**Background**
We build catering equipment to order, one machine at a time, for doner restaurants and meat producers. Carving a large cone by hand is hot, tiring work, and the slices vary. Our customers want an automatic doner kebab cutting robot that roasts the cone and slices it without a person at the knife.

**Goals**
- Roast and turn a cone of up to 240 kg, 600 mm across and 1,000 mm tall, and slice it down to 100 mm across.
- Heat it with fourteen separately controlled electric heaters, and keep the gap between heat and meat as the cone shrinks to 200 mm across.
- Cut slices settable from 1 to 6 mm on an uneven surface, with one full-height cut in 6 s or less.
- Catch the slices and keep them at 65 °C or more.
- Let staff strip the parts that touch meat with hand tools for daily washing.

**Constraints**
- Sixty machines a year.
- A bay 1,050 mm wide and 1,800 mm deep, cables included, under a hood at 2,100 mm. The operator's panel may reach out of the bay.
- At most 280 kg empty, for delivery by pallet truck; uneven tiled floors.
- A 400 V, 32 A five-pole socket (IEC 60309) and a rated load of 18.8 kW. The machine needs a 230 V outlet for an electric hand knife.
- Ten hours a day in heat, grease and wash water, with staff close by.
- EN 1672-2 for hygiene, EN 60204-1 for electrics and ISO 13854 for crushing gaps.

The maker has sheet-metal, tube, machining and welding shops, and regular suppliers of castings, mouldings, forgings, springs, heat treatment, circuit boards and catalogue drives.

The designer's answer:

**What should move**

The heavy thing is the meat: 240 kg, or 2.35 kN. The cut itself is light. A 120 mm blade driven with 0.48 N m pushes at its rim with 0.48 / 0.06 = 8 N. So the cone should only turn, and the knife should travel.

I consider two other layouts. Moving the spit toward a fixed knife means shifting 240 kg through 250 mm, with the grill following. An articulated arm at mid-height must reach 500 mm up and down at about 400 mm offset, so its links total at least 640 mm. At mid-height its elbow then bulges 250 mm, into the heat or the walkway.

I choose a column beside the cone. It travels front to rear, and an arm runs up and down it, holding the blade in front of the meat. As the column moves back, the blade is drawn into the cone. The feed is 320 mm and takes the edge from 345 to 25 mm from the spit's axis. The lift is 1,140 mm. The column's inner face stands 336 mm from the axis, which leaves 36 mm beside a full cone.

**Carrying the cone**

The meat rests on three stacked, slotted plates of 400, 300 and 184 mm; the two larger ones are drawn out as the cone shrinks. Below them a hub sits on one 12 mm ball, whose seat in the hub is 7.9 mm across: 2,350 / 49.5 = 47 MPa, where 304 yields at 205. Two outer balls in upright keyways pass the torque, so torque can't lift the spit. The hub needs only 28 mm of lift to come off.

The shaft runs in a 30206 taper bearing, which takes the weight, and a 6006 below it. Their housing stands on an 8 mm plate between two tubes 130 mm apart. With the spit's own weight the load is about 2.5 kN. For the taper bearing that counts as 0.9 × 2.5 = 2.3 kN, against a static rating of about 44. Across the plate's bore, 92.5 mm of width is left: 2,500 × 130 / 4 / (92.5 × 8² / 6) = 82 MPa, against 205 at yield for 304.

Starting a full cone takes about 6 N m (10.8 kg m² to 5 rpm in 1 s), and cutting adds 8 × 0.3 = 2.4. A 4.5 N m stepper through a 40:1 worm, half of it lost, gives 90 N m. I rate it at 50. The housing's turned spigot centres the reducer, so the four screws only clamp.

The top of the spit turns in a plunger on a cranked mast; the plunger lifts out for loading.

**Cutting an uneven surface**

A sprung plate below the blade rides on the meat. It swings through 30°, and a magnetic sensor reads the angle, so the feed can follow the surface. A hand screw slides the blade and its motor along the blade's axis. The edge then stands 0.5 to 7 mm beyond the upright plate.

The lift has a 200 W servo with a brake, a 10:1 reducer and a 20 mm toothed belt. It gives 300 N, against about 120 N for an arm of some 12 kg, and 900 N at its peak. If the blade jams at that peak, the 40 × 50 × 2 cross arm sees 900 × 379 / 4,820 = 71 MPa beside its strut, about a third of its yield of 205.

The feed is a ball screw of 5 mm lead. For 600 N it needs 600 × 0.005 / (2π × 0.9) = 0.53 N m, and the motor has 2. A feed jam twists the column, because the blade is 404 mm to its side. The lift blocks are 60 mm apart across and 130 mm apart in height, so at 600 N the worst one carries about 2.7 kN. An M4 rail screw yields near 4 kN. At the drive's 1,500 N peak the block would see 6.7 kN, so I set the feed driver's current limit to 0.53 / 2 of the motor's 4 A, or 1.1 A, which holds the push to 600 N. The saddle's blocks see more: they stand only 85 mm apart along the feed, and a jam at the cone's top acts 1,460 mm above the ball screw, so each rear one is lifted with 600 × 1,460 / 85 / 2 = 5.2 kN. An M5 rail screw yields near 6.4 kN. That its preload keeps the rail down isn't shown; it has to be worked out before release, and if it falls short, the blocks must stand further apart or the current limit must drop.

**Heat that follows the meat**

Fourteen heaters of 1,250 W stand in two banks of seven behind glass-ceramic panes. One flat panel would be simpler. But 264 mm from the axis its heaters would look at a thin cone 27° off square. Set in a V of 120°, with the grill forward, their normals pass within 20 mm of the axis.

The grill slides 250 mm, which brings its faces from 481 to 264 mm from the axis. It runs on one 20 mm bar at the right and on rollers in a channel at the left. Two bars 667 mm apart would bind on a welded frame. A chain moves it, and a hand screw leans it back by up to 10° to suit a tapered cone.

**Making sixty a year**

Sixty a year repays no press tools or dies. Nearly everything is 304 stainless: laser-cut and folded sheet, sawn tube and turned bar, welded. That asks for flat patterns, open bends and square or mitred saw cuts. The frame is mostly 40 × 40 × 2 tube, on five levelling feet. Rail seats are milled after welding, since welding pulls them out of line. The spit housing, saddle, nut bracket and belt jaw are machined from 6061-T6; the blade is hardened 420. Motors, reducers, rails, bearings, heaters and switchgear are bought.

The deck under the spit falls half a degree toward a pan at the front, which sits on a 400 W warming plate. The pan reaches from 65 to 335 mm in front of the axis, and takes the slices once its lids and the loose runner between them are off.

**Cables, assembly and service**

Wiring to the arm runs through two drag chains, one beside the feed bed and one inside the column. The grill's power passes through a 25 mm conduit, which hangs behind the machine in a slack loop on 150 mm bends. I keep 300 mm free behind the tilt knob for it.

The order is: weld the base; fit the spit drive, feed, column and arm; then the electrics and deck; then the grill; last the mast, spit and pan. The arm and its belt go on before the column's covers, because the covers hide the screws. For washing, the guard comes off with two thumb screws and the follower with a pull pin. The blade's hub has flats for a 17 mm spanner.

**Check against the brief**

The model that follows still lacks the changes I ask for here; all of them hold up its release, the screens and the arm's catch first.

- Load, 240 kg: met by the ball, bearings and plate above. Not shown for the 3 mm meat plates, which reach up to 120 mm beyond their 160 mm hub flange; their bending has to be worked out for hot steel.
- Cone size: met, with 36 mm beside the column. The heaters end 7 mm below the top of a 1,000 mm cone.
- Slicing to 100 mm across: missed at the foot. The follower hangs about 95 mm below the edge and meets the smallest plate at a radius of about 90 mm. The rest of the foot is cut by hand. The 184 mm plate must draw out too, leaving one of 100 mm on a hub flange no wider; their thickness has to be worked out.
- Heaters: fourteen, each with its own regulator, met.
- Heat gap: met; 180 mm can be held from 600 to 200 mm across.
- Slices: 0.5 to 7 mm, met by geometry. Following real meat is to be tested.
- Full-height cut: 1,140 / 300 = 3.8 s plus ramps, met.
- Catching slices: missed below about 185 mm across, where they land on the smallest plate and must be swept into the pan. With a full cone the edge works only 18 mm inside the pan's clear opening, so catching is to be tested for larger cones too. A fixed 20 mm lid runner would cross the pan right under the blade, so the middle one lies loose in two seats and lifts out. The seats stay, 25 mm wide and 28 mm long, and lie under the edge of cones over 580 or under 216 mm across, where slices can hang on them: missed there too. A loose chute must lead a thin cone's slices over the rear seat into the pan, and the pan, its lids and the tie across the runners' front ends, with the front seat, must reach as far forward as that test shows. Holding 65 °C is to be tested.
- Washing with hand tools: met for the blade, guard, follower, spit, plates and pan. Missed for the shield behind the blade and the cradle round the follower, which slices can touch but which stay on the arm and are washed there. Both need lift-off sheet liners, so that slices touch only what comes off. Their shape and catches have to be worked out round the follower's swing and the blade's slide.
- Bay: about 915 mm wide without the panel, and 1,300 mm deep, or 1,600 with the conduit's room. Met with the electrical cabinet's door shut; open, it needs about 1,120 mm of width, so the machine must be drawn out of the bay for that. The screens must fit into the 135 mm of width left over, and the panel, which now swings through where they will stand, must hang outside them with its stop button.
- Height: 1,860 mm, and 1,980 with the plunger raised. Met.
- Mass: about 220 kg by estimate, which leaves 60 kg for the screens and the other changes; to be weighed. A pallet or lifting points for the pallet truck aren't in the model yet.
- Socket: in steady running the heaviest phase feeds five heaters, 27 A. The drives' peaks take the phase with four to about 30 A. Met.
- Rated load, 18.8 kW: with all drives at rated load their supply adds 0.62 to the heaters and warmer, and the 24 V controls up to 0.12: 14 × 1.25 + 0.4 + 0.62 + 0.12 = 18.64 kW. Heaters of 1,290 W would give 3% more heat, but miss the limit by about 0.4 kW for those moments. Met if the two supplies' own losses fit into the 0.16 kW left, which is to be measured. A hand knife used at the same time must fit in there too, or a heater must be off for it; whether the outlet counts is to be asked of the buyer.
- Knife outlet: met for a hand knife of up to 2 × 230 = 460 W. It is a 16 A socket, but its phase has only about 5 A to spare with everything at rated load, and about 2 A at the drives' peaks. A stop cuts the heaters, since the cone then stands still before them. The outlet is fed from ahead of their contactor; behind it, the knife would be dead whenever the cone can be reached.
- Crushing gap: the column's sheet stops 32 mm from the electrical cabinet. Its safety edges stand 20 mm proud, which leaves 12, less than the 25 mm a finger needs. There the edges' switching protects, not the gap, and it must be tested. The grill also slides past the mast with 8 mm between them, and its left wing closes on the mast to about 17 mm, with no safety edge: missed there. The head comes down to 107 mm above the lid runners, less than the 120 mm an arm needs: missed there too. Screens round the machine, their door locked until blade and drives stand still, must keep hands from these gaps and the open blade; slices and heater knobs then wait for a stop.
- EN 1672-2 and EN 60204-1: to be assessed, with the open part of the blade first.
- Uneven floors: each foot adjusts by about 23 mm, but two can extend by only 5 mm from level and the others retract by only 4. Met for differences of up to 9 mm at any one foot.
- Ten hours a day in heat, grease and wash water: to be tested. First the open 6 mm slots in the base's rear wall and the grill's back need splash hoods, since drives and heater terminals lie behind them. How hot the grill's outer sheets get, with staff close by, has to be worked out.

Three more weak spots are mine. The spine's box is open for its lowest 190 mm, where a feed jam twists it; I would load that first. The lift's brake acts through the belt, so a broken belt drops the arm. The carriage needs a spring catch that grips a lift rail when the belt goes slack, since the spine's flat front gives it no hold; whether it fits between that rail's two blocks is to be checked. And the grill leans fully only when it is drawn forward with its left wing clear of the mast.

design.py (build123d, millimetres) builds the pieces and their assembly, and ends with product, the parts list, where each made piece names the folder of its shop programs. Its other words: bodies: what moves as one, the first standing still; joins: how the copies of a body hold; joints: a tree, each at 0 in the pose drawn; stops: copies that meet at the end of a range; couples: gears, screws, belts and cables; followers: pushed along until they touch; springs: their two ends; cables: drawn only; order: each copy with the way it comes from, and how far; show: about six seconds of the product at work; carries: the load of its use; yearly: how many are made in a year; spec: the ratings, loads, sizes and flows of such a product; drives: what moves each axis; tools: tool points with their payload; unit: two parts of one bought reducer or screw; tolerances: datums, sizes and fits that matter, by piece. Part 1 of 6:

FILE: design.py
"""Automatic doner robot: a driven spit, a travelling column with a lifting knife arm, and a sliding 14-heater grill."""

import functools
import math

from build123d import *


# ---------------------------------------------------------------- sizes
# The product's origin is on the floor under the spit. Sizes of a sub-assembly are measured from its own datum.
CLEAR = {3: 3.4, 4: 4.5, 5: 5.5, 6: 6.6, 8: 9, 10: 10.5, 12: 13.5}  # clearance holes
PITCH = {3: 0.5, 4: 0.7, 5: 0.8, 6: 1, 8: 1.25, 10: 1.5, 12: 1.75}
PILOT = 3.2  # for 4.2 sheet-metal screws
VENT = 4.5  # lets a welded tube breathe
FLAT = 0.5  # depth of the flat on which a set screw drives a shaft

# Tube sections: width, height, wall, corner radius
FRAME_TUBE = (40, 40, 2, 3)
BED_TUBE = (40, 20, 3, 5)
MAST_TUBE = (50, 50, 2, 3)
ARM_TUBE = (40, 50, 2, 3)
STUB_TUBE = (40, 25, 2, 3)
BEAM_TUBE = (60, 30, 2, 3)
RUNNER_TUBE = (20, 20, 1.5, 2)
RIB_TUBE = (12, 12, 1, 1.5)
SLEEVE_TUBE = (10, 15, 1, 1.5)
STRIP_TUBE = (35, 10, 1.5, 2)

# Frame
FRAME_TOP = 200
FRAME_Z = FRAME_TOP - 20
RAIL_X, RAIL_FRONT, BASE_FRONT, BASE_REAR = 312, 20, -60, 675
CROSS_Y = (118, BASE_REAR - 20)
BEARER_X, BEARER_FRONT = 85, -180
LEG_FOOT, SHORT_LEG_FOOT = 32, 46  # where the legs end
SIDE_LEG = (352, 275)
OUTRIGGER_Y, OUTRIGGER_END = (40, 380), -474
MAST_X, MAST_Y = -291, 700
FEET = [(0, BEARER_FRONT + 20), SIDE_LEG, (RAIL_X, CROSS_Y[1]), (MAST_X, MAST_Y), (-440, OUTRIGGER_Y[0])]

# Base shell, from the top of the frame
WALL_X, WALL_T, FLOOR_T = 316, 3, 2
DECK_Z, DECK_T, DECK_FALL, DECK_RIM, DECK_LIP = 355, 1.5, 0.5, 8, 33  # the deck falls toward the pan
WALL_TOP = 158.5
DECK_LEFT, DECK_RIGHT, DECK_FRONT = -301, 311, -92
RIB_X, RIB_END, RIB_LEFT, RIB_CAP_H, COLLAR_Z = 135, 450, -284, 16, 352  # left of RIB_LEFT the grill's rollers pass
SILL_T, SILL_Z, SILL_FRONT, SILL_WINDOW = 2, -5.5, -74, (-281, 291, -56, 652)  # from the deck's top
GASKET_W, GASKET_T = 14, 2.5  # squeezed to 2
DECK_SCREWS = [(x, SILL_WINDOW[3] + 9) for x in (-160, 160)] + [(x, SILL_WINDOW[2] - 9) for x in (SILL_WINDOW[0] - 9, SILL_WINDOW[1] + 9)]  # through the gasket
FANS, FAN_SCREWS = [(-200, 25), (200, 25)], 105  # 120 mm fan standard
BOARD_AT, BOARD_SIZE, BOARD_HOLES = (190, 520), (110, 80), (100, 70)
BOARD_PLUG_Y, BOARD_PLUGS = 33, {"supply": (-35, -1), "brake": (0, -1), "grill motor": (30, -1), "commands": (-28, 1), "sensor": (28, 1)}
LOOM_HOLE = (555, 62)  # y, z of the way from the cabinet into the base
FLOOR_HOLES = [(60, 235), (235, 165), (-250, 300)]  # to the spit motor and warmer, the pendant, the column
BASE_EARTH = (-270, 605)
DIN_LENGTH, DIN_SCREWS = 160, 130  # 35 mm top-hat rail, EN 60715
BASE_DIN = [(-170, 540), (-170, 385)]
DRIVER_SIZE, DRIVER_SCREWS = (76, 118, 34), 110
DRIVERS = [(-45, 215), (-135, 215), (45, 380), (135, 380)]  # spit, feed, lift, blade

# Pan, lids and warmer
PAN_Y, PAN_Z, PAN_HALF, PAN_DEPTH, THIN = -200, 204, 135, 74, 1.2
PAN_RAIL_X = 200
WARMER_HALF, WARMER_FRONT, WARMER_DEPTH = 142, -328, 34
WARMER_Y, WARMER_SCREWS = (WARMER_FRONT + BEARER_FRONT) / 2, [(-100, 0), (100, 0)]
WARMER_KNOB, WARMER_LEAD = (283, -100, 169), (120, 18)
SWITCH_BOX_W, SWITCH_BOX_Y, SWITCH_BOX_LOW, SWITCH_BOX_GLANDS = 80, (-50, 32), -30, [(-12, 0), (12, 0)]  # from the warmer's knob
SWITCH_BOX_SCREWS = [(8 - SWITCH_BOX_W, 0), (-8, 0)]
LID_Y, LID_Z, LID_DEPTH, LID_SLOPE, LID_WALL, LID_RIM = -98, 315, 246, 60, 26, 37
RUNNER_X, RUNNER_LENGTH, CLEAT = (-270, 0, 265), 238, (10, 4)
RUNNER_GAPS, RUNNER_SEAT = (14, 0.5), 28  # the middle runner's gaps to the beam, where it must pass the deck's lip, and to the tie; its seats' length
CLEAT_X = (RUNNER_X[0] + 16, RUNNER_X[1] - 16, RUNNER_X[1] + 16, RUNNER_X[2] - 16)  # two a lid, 1 mm inside its runners

# Spit
SPIT_TURN = 33  # where the plates' slot stands
SPIT_PLATE_T, HOUSING_Z, HOUSING_H, HOUSING_PCD = 8, 208, 100, 90
CONE_Z, BALL_BEARING_Z, SEAL_Z = 281, 214, 301
SHAFT_Z, SHAFT_KEY = 85, (5, 55)
REDUCER_Z, WORM_OFFSET, REDUCER_INPUT = 110, 50, 80  # size 50 worm reducer
REGISTER_D, HOLLOW_D = 60, 25  # the reducer's H7 bores: the register of its output flange, and its hollow shaft
HOUSING_SPIGOT = (REGISTER_D - 0.03, SPIT_PLATE_T + 6)  # through the spit plate into that register: it centres the reducer on the spit's bearings
SHAFT_END_D = HOLLOW_D - 0.05  # e7, greased: a sliding fit, whose play takes up the offset that the spigot leaves
SHOULDER_Z, THRUST_T, SPIGOT, DOG_Z = 364, 1.5, (24, 20), 373.5
HEAD_Z, HEAD_D, HEAD_TOP, CAP_T = SHOULDER_Z + THRUST_T, 42, 402, 2
BALL_D, BALLS = 12, [(-18.5, 396), (0, 400), (18.5, 396)]  # x, z: the outer two are the keys, the middle one carries the spit
HUB_Z, HUB_D, HUB_TOP, HUB_RECESS = 380, 55, 548, 5
HUB_CEILING, HUB_GROOVES, HUB_FLANGE = 404.5, [(-18.7, 397.5), (18.7, 397.5)], (160, 6)
SPIT_BAR, TIP_Z = 18, 1690
MEAT_PLATES, MEAT_PLATE_T = (400, 300, 184), 3

# Mast and top holder
MAST_FLANGE_Z, MAST_FLANGE_T, MAST_BOLTS = 360, 10, [(x, y) for x in (-36, 36) for y in (-12, 12)]
MAST_TOP_Z, MAST_KNEE_Y, MAST_NOSE_Y, MAST_NOSE = 1773, 218, 30, 20
MAST_KNEE_Z = MAST_TOP_Z - (MAST_Y - MAST_KNEE_Y)
PAD_Y, PAD_Z, PAD_STUDS, BAR_T = 60, MAST_TOP_Z + 25, [(x, y) for x in (-15, 15) for y in (-24, 24)], 8
SLEEVE_Z, SLEEVE_H, PLUNGER_Z, THUMB_Z = 1782, 56, 1724, 1795

# Feed, from the seats of its rails
COLUMN_X, BED_Z, BED_FRONT, BED_REAR, FEED_RAIL_X, FEED_STROKE = -404, 104, -65, 450, 43, 320
FEED_RAIL_Y, FEED_RAIL_LENGTH, FEED_RAIL_HOLES = -62, 509, [14.5 + 120 * k for k in range(5)]
FEED_SEAT, LIFT_SEAT = dict(width=25, t=12, shoulder=3), dict(width=18, t=8, shoulder=2)  # flat bars, milled after welding
BED_LOW, BED_TOP, BED_HALF = -FEED_SEAT["t"] - BED_TUBE[1], 47, 68  # the saddle runs 1.5 mm inside each skirt
FEED_BLOCK_Y, SCREW_Z, END_PLATE_T = (-10, 75), -6, 10
BUFFER, FEED_BUFFERS, FEED_SENSORS = 16, [(-30, 37.5), (30, 37.5)], [(-41, 17), (426, 17)]  # the sensors see a block's flank 8 mm before the buffers
FEED_SENSOR_REACH = 4.5  # from the skirt's outside to 1.5 mm off that flank
BED_COVER_HALF, BED_COVER_REAR, SKIRT_TOP, SKIRT_T, TROUGH_Y, TROUGH_X = 57, 610, 51.5, (2, 3), (62, 240), -98
BED_COVER_SCREWS = [(x, y) for x in (-48, 48) for y in (BED_FRONT - END_PLATE_T / 2, BED_REAR + END_PLATE_T / 2)]
BED_TRAY_Z, BED_GROMMET = BED_LOW - 8, 14
FEED_DRAG, FEED_DRAG_Y = dict(d=20, rise=15, foot=10, hole=CLEAR[4]), (202, 42)  # a drag chain, and where its fixed and its moving end begin
SUPPORT_SCREWS, NEMA23, NUT_Y, NUT_PCD = 31, 47.14, 17, 38
FEED_CLIP = (-FEED_RAIL_X, FLOOR_HOLES[2][1], 26)  # x, y and bore of the clip under the bed
FEED_MOTOR_Y = BED_REAR + END_PLATE_T + 45
RAIL_20 = dict(width=20, height=17.5, screw=5, seat=9, block=(44, 77.5, 30), holes=(32, 36))  # 20 mm profile rail
RAIL_15 = dict(width=15, height=15, screw=4, seat=9.7, block=(34, 61.4, 28), holes=(26, 26))  # 15 mm profile rail

# Column, from the top of the saddle
SADDLE_Z, SADDLE_T, COLUMN_HALF, COLUMN_FRONT, COLUMN_REAR, COLUMN_H = 157, 23, 66.5, -85, 128, 1521
SLOT_X, STRIP_FRONT, HOOD_HALF, HOOD_Y, HOOD_Z = 36, -96, 34, -115, 1463
STRIP_BACK, STRIP_SCREW_WAY = STRIP_FRONT + STRIP_TUBE[1], 7.8  # the screw's head passes the front wall and clamps the back one
SPINE_HALF, SPINE_Y, SPINE_T, FOOT_T, SPINE_HEAD_T = 51, 4, 4, 10, 6
SADDLE_Y, SADDLE_CHANNEL = (BED_FRONT + BUFFER, BED_REAR - BUFFER - FEED_STROKE), (BED_COVER_HALF + 0.5, 8)  # the bed's cover runs through the channel
FOOT_BOLTS = [(x, y) for x in (-62, 62) for y in (-41, -10, 75, 106)]
FOOT_EDGE_Y, FOOT_REAR_X, COLUMN_LOOM = (-73, -26), 16, (96, 79)
EDGE_X, EDGE_Z, EDGE_LEAD_Z, EDGE_SCREW_Z = 42, (12, 1030), 30, [60 + 310 * k for k in range(4)]  # safety edges, facing the cabinet
EDGE_SLOT = 1.5  # how far an edge's upper screws may stand above or below their places
CAP_SCREW_X, CAP_SCREW_Y = 58, (-62, 15, 92)
JACK_SCREWS, CAP_BOLTS = [(-14, -42), (14, -42)], [(-27, 106), (27, 106)]  # the front pair draws the belt tight
SPINE_REAR, SPINE_BACK_Z = 76, (200, 1400)
CLIP_D, SPINE_CLIP_X, SPINE_CLIP_Z = 12, -42, (260, 680)
LIFT_DRAG, LIFT_DRAG_FIXED, LIFT_DRAG_MOVING_Z = dict(d=14, rise=7.5, foot=8, hole=CLEAR[3]), (40, 730), 19
DRAG_SCREWS = (18, 28)  # from where a drag chain's end begins
LIFT_RAIL_X, LIFT_RAIL_Y, LIFT_RAIL_Z, LIFT_RAIL_LENGTH = 30, SPINE_Y - LIFT_SEAT["t"], 118, 1360
LIFT_RAIL_HOLES = [20 + 120 * k for k in range(12)]
PULLEY_Z, IDLER_Z, PULLEY_R, BELT_T, BELT_Y, BELT_W = 78, 1488, 18.5, 1.5, -63, 20  # HTD 5M, 24 teeth, BELT_T behind its teeth
LIFT_MOTOR_Y, GEARBOX_PCD, GEARBOX_LENGTH, SERVO_PCD = -40, 52, 58, 70
TENSION_SCREWS, TENSION_TRAVEL = [(-30, IDLER_Z + 8), (30, IDLER_Z + 8)], (-2, 6)  # left to tighten, and to slacken
LIFT_SENSOR_Z, LIFT_BUFFER_Y, DOG_T, LIFT_DOG_Z = (134, 1453), -17, 12, 100  # the sensors see the carriage 9 mm before the buffers
LIFT_RANGE = [-1122, 18]  # at its foot the blade passes 2 mm above the meat plates

# Arm, from the foot of its shoe
ARM_Z, CARRIAGE_Y, LIFT_BLOCK_Z, CHEEK_X, CHEEK_T = 1404, -32, (41, 171), 25, 5
CARRIAGE_HALF, CARRIAGE_T, CHEEK_LUG, CHEEK_BOLTS = 51, 8, (20, 6), [(x, z) for x in (-42, 42) for z in (10, 131)]
LIFT_BUFFER_Z = [ARM_Z - SADDLE_Z + LIFT_DOG_Z + z for z in (LIFT_RANGE[0] - BUFFER, LIFT_RANGE[1] + DOG_T + BUFFER)]
SHOE = [(-104, 0), (-186, 82), (-166, 129), (-100, 142)]
STRUT_ANGLE, STRUT_START = 35, (-146, 84)
CROSS_ARM_Y, CROSS_ARM_Z, CROSS_ARM_X = -400, 254, (-74, 286)
STUB_X, END_PLATE_X = (-32, 64), -80
END_COVER = [(-424, 217), (-326, 217), (-326, 292), (-424, 292)]
END_COVER_HOLE = 7  # deep, for an M3 thread of two diameters
CLAMP_Z, JAW_T, BELT_PITCH, BELT_TOOTH = (60, 115), 8, 5, (3, 2.2)  # HTD 5M tooth, wide and high
CLAMP_SCREWS = [(BELT_Y + y, z) for y in (-15, 15) for z in (CLAMP_Z[0] + 10, CLAMP_Z[1] - 10)]
JAW_GROOVES = [CLAMP_Z[0] + BELT_PITCH * (k + 0.5) for k in range(11)]
SLEEVE_AT, SLEEVE_TURN, SLEEVE_LENGTH, CHEEK_WINDOW = (-34, -60, 75), 15, 58, (-119, -55)  # the cables' way past the slot strip

# Cradle, from the middle of its top front edge
CRADLE_Y, CRADLE_Z, CRADLE_HALF, CRADLE_T, SIDE_T = -440, 1685, 115, 2, 3
PIVOT = (78, -35)  # y, z of the follower's axis
STOP_R, STOP_TURN, SPRING_ARM, SPRING_PIN = 26, -8, 20, (15, -16)
LEVER_T, PEG = 6, (-18.5, -18.5)
RELEASE_STROKE = 9
FOLLOWER_REST, FOLLOWER_SWING, FOLLOWER_HALF, LEAD_IN = 15, 30, 108, (30, 16)
RELEASE_NOSE = CRADLE_HALF + SIDE_T - FOLLOWER_HALF - 0.3  # the barrel itself keeps the follower on its shaft
FOLLOWER_STOP = (PIVOT[0] + STOP_R * math.sin(math.radians(STOP_TURN)), PIVOT[1] - STOP_R * math.cos(math.radians(STOP_TURN)))
SENSOR_D, SENSOR_SPLIT, SENSOR_LENGTH, SENSOR_SCREW_R, SENSOR_CAP_H = 35, 12, 22, 13.4, 8.4

# Cutter, from the middle of the blade's back; y runs along the blade's axis
BLADE_AT, HEAD_TILT, BLADE_D, BLADE_T = (0, -362, 1738.5), 15, 120, 1.5
SEAT_Z, SEAT_HALF, SEAT_BACK, SLIDE_T = -36, 48, -158, 3
SHIELD_Y, SHIELD_HALF, SHIELD_TOP, COVER_BACK = -20, 66, 61, -176
COVER = [(-48, -30), (-48, 16), (-27, 36), (27, 36), (48, 16), (48, -30)]
GUIDE_SCREWS, SLICE_RANGE = [(x, y) for x in (-28, 28) for y in (-120, -55)], [-2.6, 4.2]  # the edge stands 0.5 to 7 mm beyond the upright follower
COVER_SCREWS, GUARD_THUMB, GUARD_PIN, KNOB_Z, NUT_LUG_Y = [(-125, -20), (-45, -20)], (-31, 38), (-31, -14), -13, -153
COVER_HOLES = [(-17, -20), (17, -20)]
BLADE_MOTOR_PCD, MOTOR_LEAD, GUARD_FOOT = 38, (-20, -76), 8
BLADE_FLATS, HUB_FLATS = (5, -6), 17  # unequal, so that the blade fits one way up; for a spanner

# Grill guide and chain
GUIDE_X, GUIDE_Z, GUIDE_D, GUIDE_FRONT, GUIDE_REAR, GRILL_STROKE = 336, 430, 20, 95, 700, 250
TRACK_X, TRACK_Z, TRACK_FRONT, TRACK_REAR = -331, 372, 177, 648
TAB, WALL_TAB_Y, RAIL_TAB_Y = (12, 6, 16), -42, (186, 218)
CHAIN_X, CHAIN_Z, CHAIN_PITCH, SPROCKET_TEETH, SPROCKET_Y = 372, 337, 6.35, 15, (72, 640)  # 25H roller chain, 194 links
SPROCKET_R = CHAIN_PITCH / 2 / math.sin(math.pi / SPROCKET_TEETH)
GEAR_MOTOR_SCREWS, GEAR_MOTOR_DROP = [(y, z) for y in (-20, 20) for z in (-12, 12)], 14
CHAIN_GUARD_SCREWS = [(SPROCKET_Y[1] + y, GUIDE_Z - 43) for y in (-18, 18)]

# Grill carriage, from the underside of its beam
CARRIAGE_AT, BEAM_X, ROLLER_Y, ROLLER_Z = (0, 500, 412), (-288, 308), (-60, 135), -24
BUSH_PLATE_Y, BUSH_PLATE_T, LUG_SCREWS = (-80, 148), 12, [(95, 12), (95, 32)]
JAW_SCREWS = [(LUG_SCREWS[0][0], round(CHAIN_Z + SPROCKET_R - CARRIAGE_AT[2]) + z) for z in (-7, 7)]  # above and below the chain
GRILL_SENSORS = [(CARRIAGE_AT[1] + LUG_SCREWS[0][0] - y, 344) for y in (0, GRILL_STROKE)]  # they see the chain lug
GRILL_STOP_Y = (CARRIAGE_AT[1] + BUSH_PLATE_Y[0] - GRILL_STROKE - TAB[0], CARRIAGE_AT[1] + BUSH_PLATE_Y[1] + BUSH_PLATE_T)  # they meet the bush plates, on the chain's side
REST_ROLLER, REST_D = (-55, 19), 22
ROLLER_PLATE_T, PIVOT_ARM_T = 10, 8
PIVOT_ARM_X, TILT_PIVOT, TILT_STOP, TILT_SCREW_Y, TILT_RANGE = 220, (165, 33), (85, 15), 218, 10
TILT_TIP_Z, TILT_CROWN = 44, 12
TILT_SHOULDER = 12  # leaves each 8 mm lever 2 mm to either side, for the scatter of the two weldments
TILT_LEVER_X = PIVOT_ARM_X - TILT_SHOULDER / 2

# Grill, from the foot of the V
GRILL_AT, GRILL_HALF, GRILL_H, GRILL_REAR, POST_Y, POST_X, V_ANGLE = (0, 555, 460), 258, 1128, 104, -175, 214, 30
CASE_T, BOTTOM_T, TOP_T = 1.5, 3, 2
BANK_T, FRAME_HALF, WINDOW_HALF, WINDOW_Z, CROSSBAR = 133, 122, 113, (43, 1085), 12
BANK_MID = (BOTTOM_T + GRILL_H - TOP_T) / 2
HEATER_WALL, HEATER_PITCH, HEATER_FIRST, HEATER_SCREW_X = 37, 149, 122, 70
HEATER_FACE, PANE, PANE_T = HEATER_WALL - 22, (FRAME_HALF - 2.5, 279), 6  # half a pane, and its thickness, over the tape
WINDOW_TOP, GLAZING_W, FRAME_FLANGE = BOTTOM_T + THIN + 4 * PANE[1], 8, 24  # the frame lifts by 5.8 mm
HEATER_Z = [HEATER_FIRST + HEATER_PITCH * k for k in range(7)]
FRAME_SCREWS, PULL_HALF, PULL_Z = [(-80, 16), (80, 16)], 25, 20
BACK_SCREW_Z = [40 + 262 * k for k in range(5)]
WING_PIVOT, WING_Z, WING_TOP, WING_OPEN, WING_LENGTH = (244, -189), 65, GRILL_H - TOP_T - 0.6, 24, 95
SWITCH_X, FASCIA = 278, [(278, -80), (328, -80), (408, 0), (408, GRILL_REAR)]
SWITCH_BOLTS = [(y, z) for y in (10, 70) for z in (120, 1000)]
WIRE_HOLE, SWITCH_GLAND_Z, BLOCK_SCREWS = (45, 560), 170, [(-10, 140), (-10, 316)]
BLOCK_WAYS = [BLOCK_SCREWS[0][1] + 16.5 + 11 * k for k in range(14)]
GRILL_EARTH, SWITCH_EARTH = (45, 610), (-45, 180)
TOP_SCREWS = [(x, GRILL_REAR - 12) for x in (38, 92)]
KNOB_PITCH, KNOB_TOP, KNOB_ROWS = 114, 921, (81, 35)
KNOBS = [(KNOB_ROWS[k % 2], KNOB_TOP - k * KNOB_PITCH / 2) for k in range(14)]
TICK_W, TICK_Z, ENGRAVED = 0.6, (30, 42), 0.3  # the index above each knob
SOCKET, SOCKET_SCREWS, HANDLE_X, HANDLE_Z = (80, 48), 38, 303, (37, 131)

# Rear cabinet, from the foot of its inner front edge
CABINET_AT, CABINET = (-340, 480, 160), (138, 215, 1016)  # 32 mm behind the column at full feed (ISO 13854: 25 for a finger)
SEAM_X, SEAM_Z, CABINET_FLANGE = -105, (110, 948), 26
CABINET_DIN_Z, DOOR_T, DOOR_GAP, DOOR_Y = (780, 620, 460), 2, 2.8, (4, 201)
DOOR_HINGE, DOOR_HINGE_Z, DOOR_LOCKS = (-CABINET[0] - 12, CABINET[1] + 6), (160, 856), [(CABINET_FLANGE + 18, z) for z in (200, 816)]
CABINET_BOLTS, EARTH_SCREWS = [(y, z) for y in (30, 140) for z in (20, 170)], [(-102, 970), (-102, 994)]
GLANDS, MAIN_SWITCH, DOOR_EARTH = [(-65, 120), (-65, 400)], (-65, 915), (120, 940)
STAY_SCREWS = [(-53, 156), (-23, 156)]
CONDUIT_D, CONDUIT_BEND, CONDUIT_OUT, CONDUIT_Y = 25, 150, 195, 945  # the slack loop from the cabinet to the grill, long enough for its slide and tilt

# Pendant
PENDANT_PIVOT, PENDANT_TURN, PENDANT_ARM_Z, PENDANT_KNEE, PENDANT_RISE = (271, CROSS_Y[0]), 40, 138, 236, 47
PENDANT_RANGE, PENDANT_STOP = [-12, 90], (6, 15, 54)
SCREEN_AT, SCREEN_TILT, BOX, HOOD_W, HOOD_TOP, HOOD_REAR = (0, -616, 394), 15, (120, 95, 215), 160, 236, 115
SCREEN_Z, STOP_Z, STOP_TRAVEL, BOX_SCREWS = 135, 34, 3.5, [(x, z) for x in (-42, 42) for z in (12, 203)]

# ---------------------------------------------------------------- modelling features
CUT = Mode.SUBTRACT
X, Y, Z = Vector(1, 0, 0), Vector(0, 1, 0), Vector(0, 0, 1)


def sin(degrees):
    return math.sin(math.radians(degrees))


def cos(degrees):
    return math.cos(math.radians(degrees))


def tan(degrees):
    return math.tan(math.radians(degrees))


def outline(*corners):
    """A closed sketch through corners (u, v) or (u, v, radius)."""
    points, ends = [Vector(*c[:2]) for c in corners], []
    for k, corner in enumerate(corners):
        here, radius = points[k], corner[2] if len(corner) > 2 else 0
        back, on = (points[k - 1] - here).normalized(), (points[(k + 1) % len(points)] - here).normalized()
        half = back.get_angle(on) / 2
        reach, bulge = radius / tan(half), radius / sin(half) - radius
        ends.append([here + back * reach, here + (back + on).normalized() * bulge, here + on * reach] if radius else [here])
    edges = []
    for this, following in zip(ends, ends[1:] + ends[:1]):
        if len(this) == 3:
            edges.append(Edge.make_three_point_arc(*this))
        if (following[0] - this[-1]).length > 1e-6:
            edges.append(Edge.make_line(this[-1], following[0]))
    return Face(Wire(edges))


def rect(u0, u1, v0, v1, radius=0):
    return outline((u0, v0, radius), (u1, v0, radius), (u1, v1, radius), (u0, v1, radius))


def circle(d, u=0, v=0):
    return Face(Wire.make_circle(d / 2, Plane((u, v, 0))))


def slot(width, u0, u1, v0, v1):
    """A round-ended slot whose end centres span u0..u1 or v0..v1."""
    return rect(u0 - width / 2, u1 + width / 2, v0 - width / 2, v1 + width / 2, width / 2)


def hexagon(flats):
    return outline(*ring_of(flats / cos(30), 6))


def ring_of(pcd, count, start=0, centre=(0, 0)):
    return [(centre[0] + pcd / 2 * cos(start + 360 * k / count), centre[1] + pcd / 2 * sin(start + 360 * k / count)) for k in range(count)]


def grid(du, dv, centre=(0, 0)):
    return [(centre[0] + u * du / 2, centre[1] + v * dv / 2) for u in (-1, 1) for v in (-1, 1)]


def bend_radius(t):
    return t if t < 3 else t + 1


def folded(t, *path):
    """The section of a sheet that lies to the left of the path, with a bend at each corner."""
    points, near, far, r = [Vector(*p) for p in path], [], [], bend_radius(t)
    ways = [(b - a).normalized() for a, b in zip(points, points[1:])]
    for k, point in enumerate(points):
        before, after = ways[max(k - 1, 0)], ways[min(k, len(ways) - 1)]
        turn = before.cross(after).Z
        other = point + Z.cross(before + after) * (t / (1 + before.dot(after)))
        radii = (0, 0) if abs(turn) < 1e-9 else (r + t, r) if turn > 0 else (r, r + t)
        near.append((point.X, point.Y, radii[0]))
        far.append((other.X, other.Y, radii[1]))
    return outline(*near, *far[::-1])


def pad(sketch, axis, start, end, mode=Mode.ADD, at=Location()):
    """Extrudes sketches along x (drawn in y, z), y (drawn in x, z) or z (drawn in x, y)."""
    low, high = sorted((start, end))
    plane = {"x": Plane.YZ.offset(low), "y": Plane.XZ.offset(-high), "z": Plane.XY.offset(low)}[axis]
    plane = Plane(at * plane.location)
    faces = sketch if isinstance(sketch, list) else [sketch]
    extrude([plane * face for face in faces], amount=high - low, dir=plane.z_dir, mode=mode)


def block(x0, x1, y0, y1, z0, z1, mode=Mode.ADD):
    pad(rect(x0, x1, y0, y1), "z", z0, z1, mode)


def holes(d, places, axis, start, end, at=Location()):
    pad([circle(d, *place) for place in places], axis, start, end, CUT, at)


def turned(*profile, mode=Mode.ADD):
    """Revolves a half section of (diameter, z) corners about z."""
    revolve(Plane.XZ * outline(*[(c[0] / 2, *c[1:]) for c in profile]), Axis.Z, mode=mode)


def blind(d, z, depth):
    """A drilled hole with its point, on the axis, from z; a negative depth runs downward."""
    turned((0, z), (d, z), (d, z + depth), (0, z + depth + math.copysign(d / 2 / tan(59), depth)), mode=CUT)


def ball_pocket(x, z, mouth):
    """The plunge of a ball mill along z, from the mouth to its centre at x, z."""
    holes(BALL_D, [(x, 0)], "z", z, mouth)
    with Locations((x, 0, z)):
        Sphere(BALL_D / 2, mode=CUT)


def tube(section, start, end, start_cut=0, end_cut=0):
    """Box tube along x; a cut leans by its angle toward +x at the top."""
    w, h, wall, r = section
    pad(rect(-w / 2, w / 2, -h / 2, h / 2, r), "x", start - h, end + h)
    pad(rect(wall - w / 2, w / 2 - wall, wall - h / 2, h / 2 - wall, r - wall), "x", start - h, end + h, CUT)
    a, b = h * tan(start_cut), h * tan(end_cut)
    pad(outline((start - a, -h), (end - b, -h), (end + b, h), (start + a, h)), "y", -w, w, Mode.INTERSECT)


def flange(edge, t, angle, width, shape):
    """Bends a flange of that shape off a sheet's edge (a plane: x along the edge, y outward, z up). Gives the flange's plane."""
    r = bend_radius(t)
    hinge = Axis(edge.from_local_coords((0, 0, t + r if angle > 0 else -r)), edge.x_dir)
    revolve(edge * (Plane.XZ * rect(*width, 0, t)), hinge if angle > 0 else -hinge, abs(angle))
    turn = lambda v: v.rotate(Axis((0, 0, 0), edge.x_dir), angle)
    plane = Plane(hinge.position + turn(edge.origin - hinge.position), edge.x_dir, turn(edge.z_dir))
    extrude(plane * shape, amount=t, dir=plane.z_dir)
    return plane


def along(start, way, up=Z):
    """Places a piece with its x along way."""
    return Plane(start, way, up).location


def facing(point, way):
    """Places a piece with its z along way."""
    return Plane(point, X if abs(way.X) < 0.9 else Y, way).location


def spots(places, way, level, at=Location()):
    """Places on a face that looks along way; the places are drawn as for pad."""
    point = lambda u, v: (level, u, v) if way.X else (u, level, v) if way.Y else (u, v, level)
    return [at * facing(point(*place), way) for place in places]


# ---------------------------------------------------------------- datums of the sub-assemblies
SHELL = Pos(0, 0, FRAME_TOP)
DECK = Pos(0, 0, DECK_Z) * Rot(DECK_FALL, 0, 0)
PAN = Pos(0, PAN_Y, PAN_Z)
LID = Pos(0, LID_Y, LID_Z)
SPIT = Rot(0, 0, SPIT_TURN)
BED = Pos(COLUMN_X, 0, BED_Z)
COLUMN = Pos(COLUMN_X, 0, SADDLE_Z)
ARM = Pos(COLUMN_X, 0, ARM_Z)
CRADLE = Pos(0, CRADLE_Y, CRADLE_Z)
FOLLOWER = CRADLE * Pos(0, *PIVOT) * Rot(FOLLOWER_REST, 0, 0)
SENSOR = CRADLE * facing((-CRADLE_HALF - SIDE_T, *PIVOT), -X)
CUTTER = Pos(BLADE_AT) * Rot(HEAD_TILT, 0, 0)
BLADE = CUTTER * facing((0, 0, 0), Y)
CARRIAGE = Pos(CARRIAGE_AT)
GRILL = Pos(GRILL_AT)
BANKS = [Rot(0, 0, -side * V_ANGLE) * Pos(side * BANK_T, 0, 0) for side in (-1, 1)]
WINGS = [GRILL * Pos(side * WING_PIVOT[0], WING_PIVOT[1], (WING_Z + WING_TOP) / 2) * Rot(0, 0, side * WING_OPEN) * Rot(0, 90 - side * 90, 0) for side in (-1, 1)]
KNOB_FACE = Pos(*FASCIA[1], 0) * Rot(0, 0, 45)
CABINET_FRAME = Pos(CABINET_AT)
DOOR = CABINET_FRAME * Pos(-CABINET[0] - DOOR_GAP, 0, 0)
PENDANT = Pos(*PENDANT_PIVOT, 0) * Rot(0, 0, PENDANT_TURN)
SCREEN = PENDANT * Pos(SCREEN_AT) * Rot(-SCREEN_TILT, 0, 0)
FEED_BLOCKS = [(x, y) for x in (-FEED_RAIL_X, FEED_RAIL_X) for y in FEED_BLOCK_Y]
LIFT_BLOCKS = [(x, z) for x in (-LIFT_RAIL_X, LIFT_RAIL_X) for z in LIFT_BLOCK_Z]
SADDLE_SCREWS = [p for centre in FEED_BLOCKS for p in grid(*RAIL_20["holes"], centre)]
CARRIAGE_SCREWS = [p for centre in LIFT_BLOCKS for p in grid(*RAIL_15["holes"], centre)]
NUT_BRACKET_SCREWS = [(x, NUT_Y) for x in (-11, 11)]
CLIP_T, CLIP_REACH = 0.9, 7  # a cable clip's foot, and how far its screw stands from its bore
SPINE_CLIP_SCREWS = [(SPINE_CLIP_X + CLIP_D / 2 + CLIP_REACH, z) for z in SPINE_CLIP_Z]
FEED_CLIP_SCREW = (FEED_CLIP[0], FEED_CLIP[1] + FEED_CLIP[2] / 2 + CLIP_REACH)
SPINE_RAIL_SCREWS = [(x, LIFT_RAIL_Z + z) for x in (-LIFT_RAIL_X, LIFT_RAIL_X) for z in LIFT_RAIL_HOLES]
BANK_SCREWS = [((bank * Pos(*p, 0)).position.X, (bank * Pos(*p, 0)).position.Y) for bank in BANKS for p in FRAME_SCREWS]
BASE_DIN_SCREWS = [(x + side * DIN_SCREWS / 2, y) for x, y in BASE_DIN for side in (-1, 1)]
CABINET_DIN_SCREWS = [(CABINET[1] / 2 + side * DIN_SCREWS / 2, z) for z in CABINET_DIN_Z for side in (-1, 1)]
DRIVER_FEET = [(x, y + side * DRIVER_SCREWS / 2) for x, y in DRIVERS for side in (-1, 1)]


# ---------------------------------------------------------------- frame
def plain_tube(section, length, vent=None):
    with BuildPart() as part:
        tube(section, 0, length)
        if vent:
            holes(VENT, [(vent, 0)], "z", -section[1], 0)
    return part.part


def make_ring(bore, outside, width):
    with BuildPart() as part:
        pad(circle(outside) - circle(bore), "z", 0, width)
    return part.part


def make_right_rail():
    return plain_tube(FRAME_TUBE, BASE_REAR - RAIL_FRONT)


def make_left_rail():
    with BuildPart() as part:
        tube(FRAME_TUBE, 0, BASE_REAR - RAIL_FRONT)
        bolts = [(CABINET_AT[1] + y - RAIL_FRONT, 0) for y, z in CABINET_BOLTS if z < 40]
        holes(CLEAR[5], bolts, "y", -20, 0)
        holes(12.5, bolts, "y", 0, 20)  # for the sleeves
    return part.part


def make_rail_spacer():  # from the cabinet to the tube's far wall, so that the bolt can't crush the tube
    return make_ring(CLEAR[5], 12, FRAME_TUBE[0] / 2 - FRAME_TUBE[2] - RAIL_X - CABINET_AT[0])


def make_cross_member():
    with BuildPart() as part:
        tube(FRAME_TUBE, 20 - RAIL_X, RAIL_X - 20)
        holes(CLEAR[10], [(PENDANT_PIVOT[0], 0)], "z", -20, 20)  # the pendant's pivot; in the rear one a vent
    return part.part


def make_pivot_spacer():  # keeps the pendant's bolt from crushing a tube
    return make_ring(CLEAR[10], 16, FRAME_TUBE[1] - 2 * FRAME_TUBE[2] - 0.2)


def make_bearer():
    return plain_tube(FRAME_TUBE, CROSS_Y[0] - 20 - BEARER_FRONT, vent=100)


def make_front_tie():
    return plain_tube(FRAME_TUBE, 2 * BEARER_X - 40, vent=20)


def make_leg():
    return plain_tube(FRAME_TUBE, FRAME_Z - 20 - SHORT_LEG_FOOT)


def make_side_leg():
    return plain_tube(FRAME_TUBE, FRAME_TOP - 2 - LEG_FOOT)


def make_hanger():
    return plain_tube(FRAME_TUBE, FRAME_Z - 20 - LEG_FOOT - 40, vent=44)


def make_outrigger():
    with BuildPart() as part:
        tube(FRAME_TUBE, 0, 20 - RAIL_X - OUTRIGGER_END)
        holes(22, [(FEET[-1][0] - OUTRIGGER_END, 0)], "z", -20, 0)  # room for a foot's nut
    return part.part


def make_tube_cap():
    with BuildPart() as part:
        pad(rect(-20, 20, -20, 20, 3), "z", 0, 2)
    return part.part


def make_foot_plate(half=20):
    with BuildPart() as part:
        pad(rect(-half, half, -half, half, 3), "z", -6, 0)
        holes(CLEAR[12], [(0, 0)], "z", -6, 0)
    return part.part


def make_mast_foot_plate():
    return make_foot_plate(25)


def make_bed_tube():
    with BuildPart() as part:
        tube(BED_TUBE, 0, BED_REAR - BED_FRONT)
        holes(CLEAR[5], [(FEED_RAIL_Y - BED_FRONT + y, 0) for y in FEED_RAIL_HOLES], "z", 0, BED_TUBE[1])  # room for the tap
        holes(4, [(FEED_CLIP_SCREW[1] - BED_FRONT, 0)], "z", -BED_TUBE[1], 0)
    return part.part


def rail_seat(bar, rail, length, screws):
    """A bar along x whose seat (z = 0), shoulder and threads are cut after welding, in one set-up with its fellow's."""
    half = bar["width"] / 2
    with BuildPart() as part:
        block(0, length, -half, half, -bar["t"], bar["shoulder"])
        block(0, length, -half, rail["width"] / 2, 0, bar["shoulder"], CUT)
        holes(rail["screw"], [(x, 0) for x in screws], "z", -bar["t"], 0)
    return part.part


def make_feed_rail_seat():
    return rail_seat(FEED_SEAT, RAIL_20, BED_REAR - BED_FRONT, [FEED_RAIL_Y - BED_FRONT + y for y in FEED_RAIL_HOLES])


def bed_end(motor):
    with BuildPart() as part:
        pad(rect(-BED_HALF, BED_HALF, BED_TRAY_Z, BED_TOP, 2), "y", 0, END_PLATE_T)
        holes(CLEAR[4], grid(SUPPORT_SCREWS, SUPPORT_SCREWS, (0, SCREW_Z)), "y", 0, END_PLATE_T)
        holes(5, FEED_BUFFERS, "y", 0, END_PLATE_T)
        holes(4, [(x, END_PLATE_T / 2) for x, y in BED_COVER_SCREWS[::2]], "z", BED_TOP - 10, BED_TOP)
        if motor:
            pad(slot(14, 0, 0, SCREW_Z, BED_TOP), "y", 0, END_PLATE_T, CUT)
            holes(5, grid(NEMA23, NEMA23, (0, SCREW_Z)), "y", 0, END_PLATE_T)  # NEMA 23 flange
    return part.part


def make_bed_front_plate():
    return bed_end(False)


def make_bed_rear_plate():
    return bed_end(True)


def make_bed_cover():  # over the rails, the screw, the coupling and the motor, and down behind them
    with BuildPart() as part:
        pad(folded(2, (BED_FRONT - END_PLATE_T, BED_TOP), (BED_COVER_REAR, BED_TOP), (BED_COVER_REAR, BED_TRAY_Z)), "x", -BED_COVER_HALF, BED_COVER_HALF)
        holes(CLEAR[4], BED_COVER_SCREWS, "z", BED_TOP, BED_TOP + 2)
        holes(BED_GROMMET, [(0, SCREW_Z)], "y", BED_COVER_REAR, BED_COVER_REAR + 2)
    return part.part


def make_bed_tray():  # keeps fingers and the mop from the coupling and the motor
    with BuildPart() as part:
        pad(folded(CASE_T, (-BED_HALF, BED_LOW + 10), (-BED_HALF, BED_TRAY_Z), (BED_HALF, BED_TRAY_Z), (BED_HALF, BED_LOW + 10)), "y", BED_REAR + END_PLATE_T, BED_COVER_REAR)
    return part.part


def make_right_bed_skirt():
    with BuildPart() as part:
        pad(rect(BED_FRONT - END_PLATE_T, BED_COVER_REAR, BED_LOW, SKIRT_TOP, 3), "x", 0, SKIRT_T[1])
        holes(8, FEED_SENSORS, "x", 0, SKIRT_T[1])  # M8 x 1 for the limit sensors
    return part.part


def make_left_bed_skirt():  # its foot is bent to a trough for the drag chain
    t = SKIRT_T[0]
    with BuildPart() as part:
        pad(rect(BED_FRONT - END_PLATE_T, BED_COVER_REAR, BED_LOW, SKIRT_TOP, 3), "x", -BED_HALF - t, -BED_HALF)
        block(-BED_HALF - t, -BED_HALF, TROUGH_Y[0] - t, TROUGH_Y[1] + t, BED_LOW, BED_LOW + 2 * t, CUT)
        pad(folded(t, (TROUGH_X, BED_LOW + 18), (TROUGH_X, BED_LOW - t), (-BED_HALF, BED_LOW - t), (-BED_HALF, 0)), "y", *TROUGH_Y)
        holes(PILOT, [(-COLUMN_HALF - THIN - FEED_DRAG["rise"], FEED_DRAG_Y[0] + y) for y in DRAG_SCREWS], "z", BED_LOW - t, BED_LOW)
    return part.part


# ---------------------------------------------------------------- base shell and deck
def make_spit_plate():
    with BuildPart() as part:
        pad(rect(-BEARER_X - 10, BEARER_X + 10, BASE_FRONT + 3, CROSS_Y[0] - 22, 4), "z", 0, SPIT_PLATE_T)
        holes(REGISTER_D + 0.5, [(0, 0)], "z", 0, SPIT_PLATE_T)  # clears the housing's spigot
        holes(CLEAR[8], ring_of(HOUSING_PCD, 4, 45), "z", 0, SPIT_PLATE_T)
    return part.part


def make_base_floor():
    inside, notch, back = WALL_X - WALL_T, BEARER_X + 16, CROSS_Y[0] - 16
    with BuildPart() as part:
        pad(outline((-inside, BASE_FRONT + 2), (-notch, BASE_FRONT + 2), (-notch, back, 4), (notch, back, 4), (notch, BASE_FRONT + 2),
                    (inside, BASE_FRONT + 2), (inside, BASE_REAR - 2), (-inside, BASE_REAR - 2)), "z", 0, FLOOR_T)
        holes(114, FANS, "z", 0, FLOOR_T)
        holes(CLEAR[4], [p for fan in FANS for p in grid(FAN_SCREWS, FAN_SCREWS, fan)], "z", 0, FLOOR_T)
        holes(30, FLOOR_HOLES, "z", 0, FLOOR_T)
        holes(CLEAR[10], [PENDANT_PIVOT], "z", 0, FLOOR_T)
        holes(PILOT, BASE_DIN_SCREWS + DRIVER_FEET, "z", 0, FLOOR_T)
        holes(4.2, grid(*BOARD_HOLES, BOARD_AT), "z", 0, FLOOR_T)
        holes(CLEAR[5], [BASE_EARTH], "z", 0, FLOOR_T)
    return part.part

def make_right_wall():
    top, shaft = GUIDE_Z - 23 - FRAME_TOP, (SPROCKET_Y[1], CHAIN_Z - FRAME_TOP)
    with BuildPart() as part:
        pad(outline((BASE_FRONT, 0), (BASE_REAR, 0), (BASE_REAR, top), (GUIDE_FRONT, top), (GUIDE_FRONT, WALL_TOP, 3), (BASE_FRONT, WALL_TOP)), "x", -WALL_T, 0)
        holes(12.5, [shaft], "x", -WALL_T, 0)
        pad(slot(CLEAR[8], SPROCKET_Y[0] - 4, SPROCKET_Y[0] + 4, shaft[1], shaft[1]), "x", -WALL_T, 0, CUT)  # to tighten the chain
        holes(CLEAR[4], [(shaft[0] + y, shaft[1] + z) for y, z in GEAR_MOTOR_SCREWS], "x", -WALL_T, 0)
        holes(8, [(y, z - FRAME_TOP) for y, z in GRILL_SENSORS], "x", -WALL_T, 0)  # M8 x 1 for the limit sensors
    return part.part


def make_left_wall():
    top = TRACK_Z - FRAME_TOP
    with BuildPart() as part:
        pad(folded(WALL_T, (TRACK_X + WALL_X - 0.5, top - WALL_T), (0, top - WALL_T), (0, 0)), "y", BASE_FRONT, BASE_REAR)
        holes(44, [LOOM_HOLE], "x", 0, WALL_T)
        holes(CLEAR[5], [(CABINET_AT[1] + y, CABINET_AT[2] + z - FRAME_TOP) for y, z in CABINET_BOLTS if z > 40], "x", 0, WALL_T)
    return part.part


def end_wall(y, vented):
    half, top = WALL_X - WALL_T, DECK_Z - FRAME_TOP + SILL_Z + y * tan(DECK_FALL)
    with BuildPart() as part:
        block(-half, half, 0, 2, 0, top)
        if vented:
            pad([slot(6, x - 40, x + 40, z, z) for x in (-180, -60, 60) for z in range(40, 121, 16)], "y", 0, 2, CUT)
    return part.part


def make_front_wall():
    return end_wall(BASE_FRONT, False)


def make_rear_wall():
    return end_wall(BASE_REAR - 2, True)


def make_deck_sill():  # seam-welded to the four walls; what runs past the deck's rims drains along it to the pan
    half = WALL_X - WALL_T
    with BuildPart() as part:
        pad(rect(-half, half, SILL_FRONT, BASE_REAR - 0.5) - rect(*SILL_WINDOW, 3), "z", 0, SILL_T)
        holes(PILOT, DECK_SCREWS, "z", 0, SILL_T)
    return part.part


def make_deck_gasket():
    x0, x1, y0, y1 = SILL_WINDOW
    around = lambda by: rect(x0 - by, x1 + by, y0 - by, y1 + by)
    with BuildPart() as part:
        pad(around(2 + GASKET_W) - around(2), "z", 0, GASKET_T)
        holes(CLEAR[4], DECK_SCREWS, "z", 0, GASKET_T)
    return part.part


def make_deck():  # a tray with three rims, whose rear corners are welded shut, and a lip that drips into the pan
    bend, rear = 2 * DECK_T, BASE_REAR - 3
    with BuildPart() as part:
        pad(folded(DECK_T, (0, -DECK_T), (rear, -DECK_T), (rear, DECK_RIM)), "x", DECK_LEFT + bend, DECK_RIGHT - bend)
        pad(folded(DECK_T, (0, 0), (DECK_FRONT, 0), (DECK_FRONT, -DECK_LIP)), "x", DECK_LEFT + bend, DECK_RIGHT - bend)
        pad(folded(DECK_T, (DECK_LEFT, DECK_RIM), (DECK_LEFT, -DECK_T), (DECK_RIGHT, -DECK_T), (DECK_RIGHT, DECK_RIM)), "y", DECK_FRONT + bend + 2, rear - bend)
        holes(68.1, [(0, 0)], "z", -DECK_T, 0)
        holes(CLEAR[4], DECK_SCREWS, "z", -DECK_T, 0)
    return part.part


def make_deck_collar():  # seat of a 38 x 62 x 7 lip seal
    with BuildPart() as part:
        turned((56, 0), (68, 0), (68, 10), (67, 11), (63, 11), (62, 10.5), (62, 4), (56, 4))
    return part.part


def make_deck_rib():
    return plain_tube(RIB_TUBE, RIB_END - DECK_FRONT - 5)


def make_deck_cross_rib():
    return plain_tube(RIB_TUBE, DECK_RIGHT - 10 - RIB_LEFT)


def make_rib_cap():
    with BuildPart() as part:
        pad(rect(-6, 6, -6, RIB_CAP_H - 6, 1), "z", 0, THIN)
    return part.part


# ---------------------------------------------------------------- pan, lids and warmer
def make_pan():
    with BuildPart() as part:
        pad(folded(THIN, (-PAN_HALF - 20, PAN_DEPTH + 4), (-PAN_HALF, PAN_DEPTH), (-PAN_HALF, 0), (PAN_HALF, 0), (PAN_HALF, PAN_DEPTH)), "x", THIN - WALL_X, WALL_X - THIN)
    return part.part


def make_pan_end():
    with BuildPart() as part:
        pad(folded(THIN, (0, 0), (0, PAN_DEPTH), (18, PAN_DEPTH + 4)), "y", -PAN_HALF, PAN_HALF)
    return part.part


def make_strainer():
    half, depth = WALL_X - 6, PAN_HALF - 5
    with BuildPart() as part:
        pad(folded(THIN, (depth, 0), (depth, 20), (-depth, 20), (-depth, 0)), "x", -half, half)
        pad([slot(5, x, x, y - 25, y + 25) for x in range(-280, 281, 40) for y in (-75, 0, 75)], "z", 18, 20, CUT)
        holes(25, [(-260, 0), (260, 0)], "z", 18, 20)  # for two fingers
    return part.part


def lid_rim(edge, u0, u1, rim, mitre):
    """A sloping wall with a flat rim; mitre (-1 or 1) names the end that meets the next wall."""
    grow = lambda reach: (u0 - reach * (mitre < 0), u1 + reach * (mitre > 0))
    top = grow(LID_WALL * cos(LID_SLOPE))
    wall = flange(edge, THIN, LID_SLOPE, (u0, u1), outline((u0, 0), (u1, 0), (top[1], LID_WALL), (top[0], LID_WALL)))
    tip = grow(LID_WALL * cos(LID_SLOPE) + min(rim, 22))
    flange(Plane(wall.from_local_coords((0, LID_WALL, 0)), wall.x_dir, wall.z_dir), THIN, -LID_SLOPE, top,
           outline((top[0], 0), (top[1], 0), (tip[1], min(rim, 22)), *([(tip[1], rim), (tip[0], rim)] if rim > 22 else []), (tip[0], min(rim, 22))))


def lid_tongues(places):
    """They reach under the deck's lip, so that a hand on the front rim can't tip the lid"""
    pad([rect(x - 9, x + 9, -10, BASE_FRONT - 21 - LID_Y, 3) for x in places], "z", 0, THIN)


def make_left_lid():
    with BuildPart() as part:
        block(-300, -0.5, -LID_DEPTH, 0, 0, THIN)
        lid_tongues(CLEAT_X[:2])
        lid_rim(Plane((0, -LID_DEPTH, 0), -X, Z), 0.5, 299, LID_RIM, 1)
        lid_rim(Plane((-300, 0, 0), Y, Z), 1 - LID_DEPTH, 0, 20, -1)
    return part.part


def make_right_lid():
    wall_h, wing = 45, 62
    with BuildPart() as part:
        block(0.5, 290, -LID_DEPTH, 0, 0, THIN)
        lid_tongues(CLEAT_X[2:])
        lid_rim(Plane((0, -LID_DEPTH, 0), -X, Z), -289, -0.5, LID_RIM, 0)
        wall = flange(Plane((290, 0, 0), -Y, Z), THIN, 90, (0, LID_DEPTH - 1), rect(0, LID_DEPTH - 1, 0, wall_h))
        flange(Plane(wall.from_local_coords((0, wall_h, 0)), wall.x_dir, wall.z_dir), THIN, -85, (0, LID_DEPTH - 1),
               outline((-184, 1.5), (0, 1.5), (0, 0), (LID_DEPTH - 1, 0), (LID_DEPTH - 1, 1.5), (LID_DEPTH + 56, 1.5), (LID_DEPTH + 56, wing, 58), (-184, wing, 25)))  # splash wing
    return part.part


def make_lid_beam():  # spreads the runners' load along the front wall
    return plain_tube(RUNNER_TUBE, 2 * (WALL_X - WALL_T))


def make_lid_runner():
    return plain_tube(RUNNER_TUBE, RUNNER_LENGTH)


def make_middle_runner():  # lifts out from under the blade, and its open ends let it be rinsed
    return plain_tube(RUNNER_TUBE, RUNNER_LENGTH - sum(RUNNER_GAPS))


def make_runner_seat():
    half = RUNNER_TUBE[0] / 2 + 2.3
    with BuildPart() as part:
        pad(folded(2, (-half, 14), (-half, -2), (half, -2), (half, 14)), "y", 0, RUNNER_SEAT)
    return part.part


def make_runner_tie():
    return plain_tube(RUNNER_TUBE, RUNNER_X[2] - RUNNER_X[0] + RUNNER_TUBE[0])


def make_lid_cleat():  # drops between the beam and the tie, beside a runner
    with BuildPart() as part:
        pad(rect(-CLEAT[0] / 2, CLEAT[0] / 2, 1 - RUNNER_LENGTH, -1, 2), "z", -CLEAT[1], 0)
    return part.part


def make_pan_shelf():
    with BuildPart() as part:
        pad(outline((-305, WARMER_FRONT, 5), (305, WARMER_FRONT, 5), (305, BASE_FRONT), (-305, BASE_FRONT)), "z", 0, 2)
        pad(rect(12 - WARMER_HALF, WARMER_HALF - 12, WARMER_FRONT + 12, BEARER_FRONT - 12, 5), "z", 0, 2, CUT)
    return part.part


def make_pan_rail():
    with BuildPart() as part:
        pad(rect(-10, 10, 12 - PAN_HALF, PAN_HALF - 12, 5), "z", -2, 0)
    return part.part


def make_warmer_box():
    half, bend = (BEARER_FRONT - WARMER_FRONT) / 2, 2 * CASE_T
    with BuildPart() as part:
        pad(folded(CASE_T, (-half, WARMER_DEPTH), (-half, 0), (half, 0), (half, WARMER_DEPTH)), "x", bend - WARMER_HALF, WARMER_HALF - bend)
        pad(folded(CASE_T, (-WARMER_HALF, WARMER_DEPTH), (-WARMER_HALF, 0), (WARMER_HALF, 0), (WARMER_HALF, WARMER_DEPTH)), "y", bend - half, half - bend)
        holes(CLEAR[4], WARMER_SCREWS, "z", 0, CASE_T)
        holes(12, [WARMER_LEAD], "y", 0, half)
    return part.part


def make_warmer_switch_box():  # the pan shelf is its roof
    w, top, low, (front, rear), bend = SWITCH_BOX_W, FRAME_TOP - WARMER_KNOB[2], SWITCH_BOX_LOW, SWITCH_BOX_Y, 2 * CASE_T
    with BuildPart() as part:
        pad(folded(CASE_T, (-w, top), (-w, low), (0, low), (0, top)), "y", front + bend + 1, rear)
        block(bend - w, -bend, front, 0, low, low + CASE_T)
        pad([folded(CASE_T, (-w, 0), (-w, front), (14 - w, front)), folded(CASE_T, (-14, front), (0, front), (0, 0))], "z", low + bend + 1, top)
        holes(10.2, [(0, 0)], "x", -CASE_T, 0)  # M10 bush of an energy regulator
        holes(12.2, SWITCH_BOX_GLANDS, "x", -w, CASE_T - w)  # M12 glands
        holes(PILOT, SWITCH_BOX_SCREWS, "y", front, front + CASE_T)
    return part.part


def switch_box_plate(screws):
    top = FRAME_TOP - WARMER_KNOB[2]
    with BuildPart() as part:
        pad(outline((-SWITCH_BOX_W, SWITCH_BOX_LOW, 3), (0, SWITCH_BOX_LOW, 3), (0, top), (-SWITCH_BOX_W, top)), "y", 0, CASE_T)
        if screws:
            holes(CLEAR[4], screws, "y", 0, CASE_T)
    return part.part
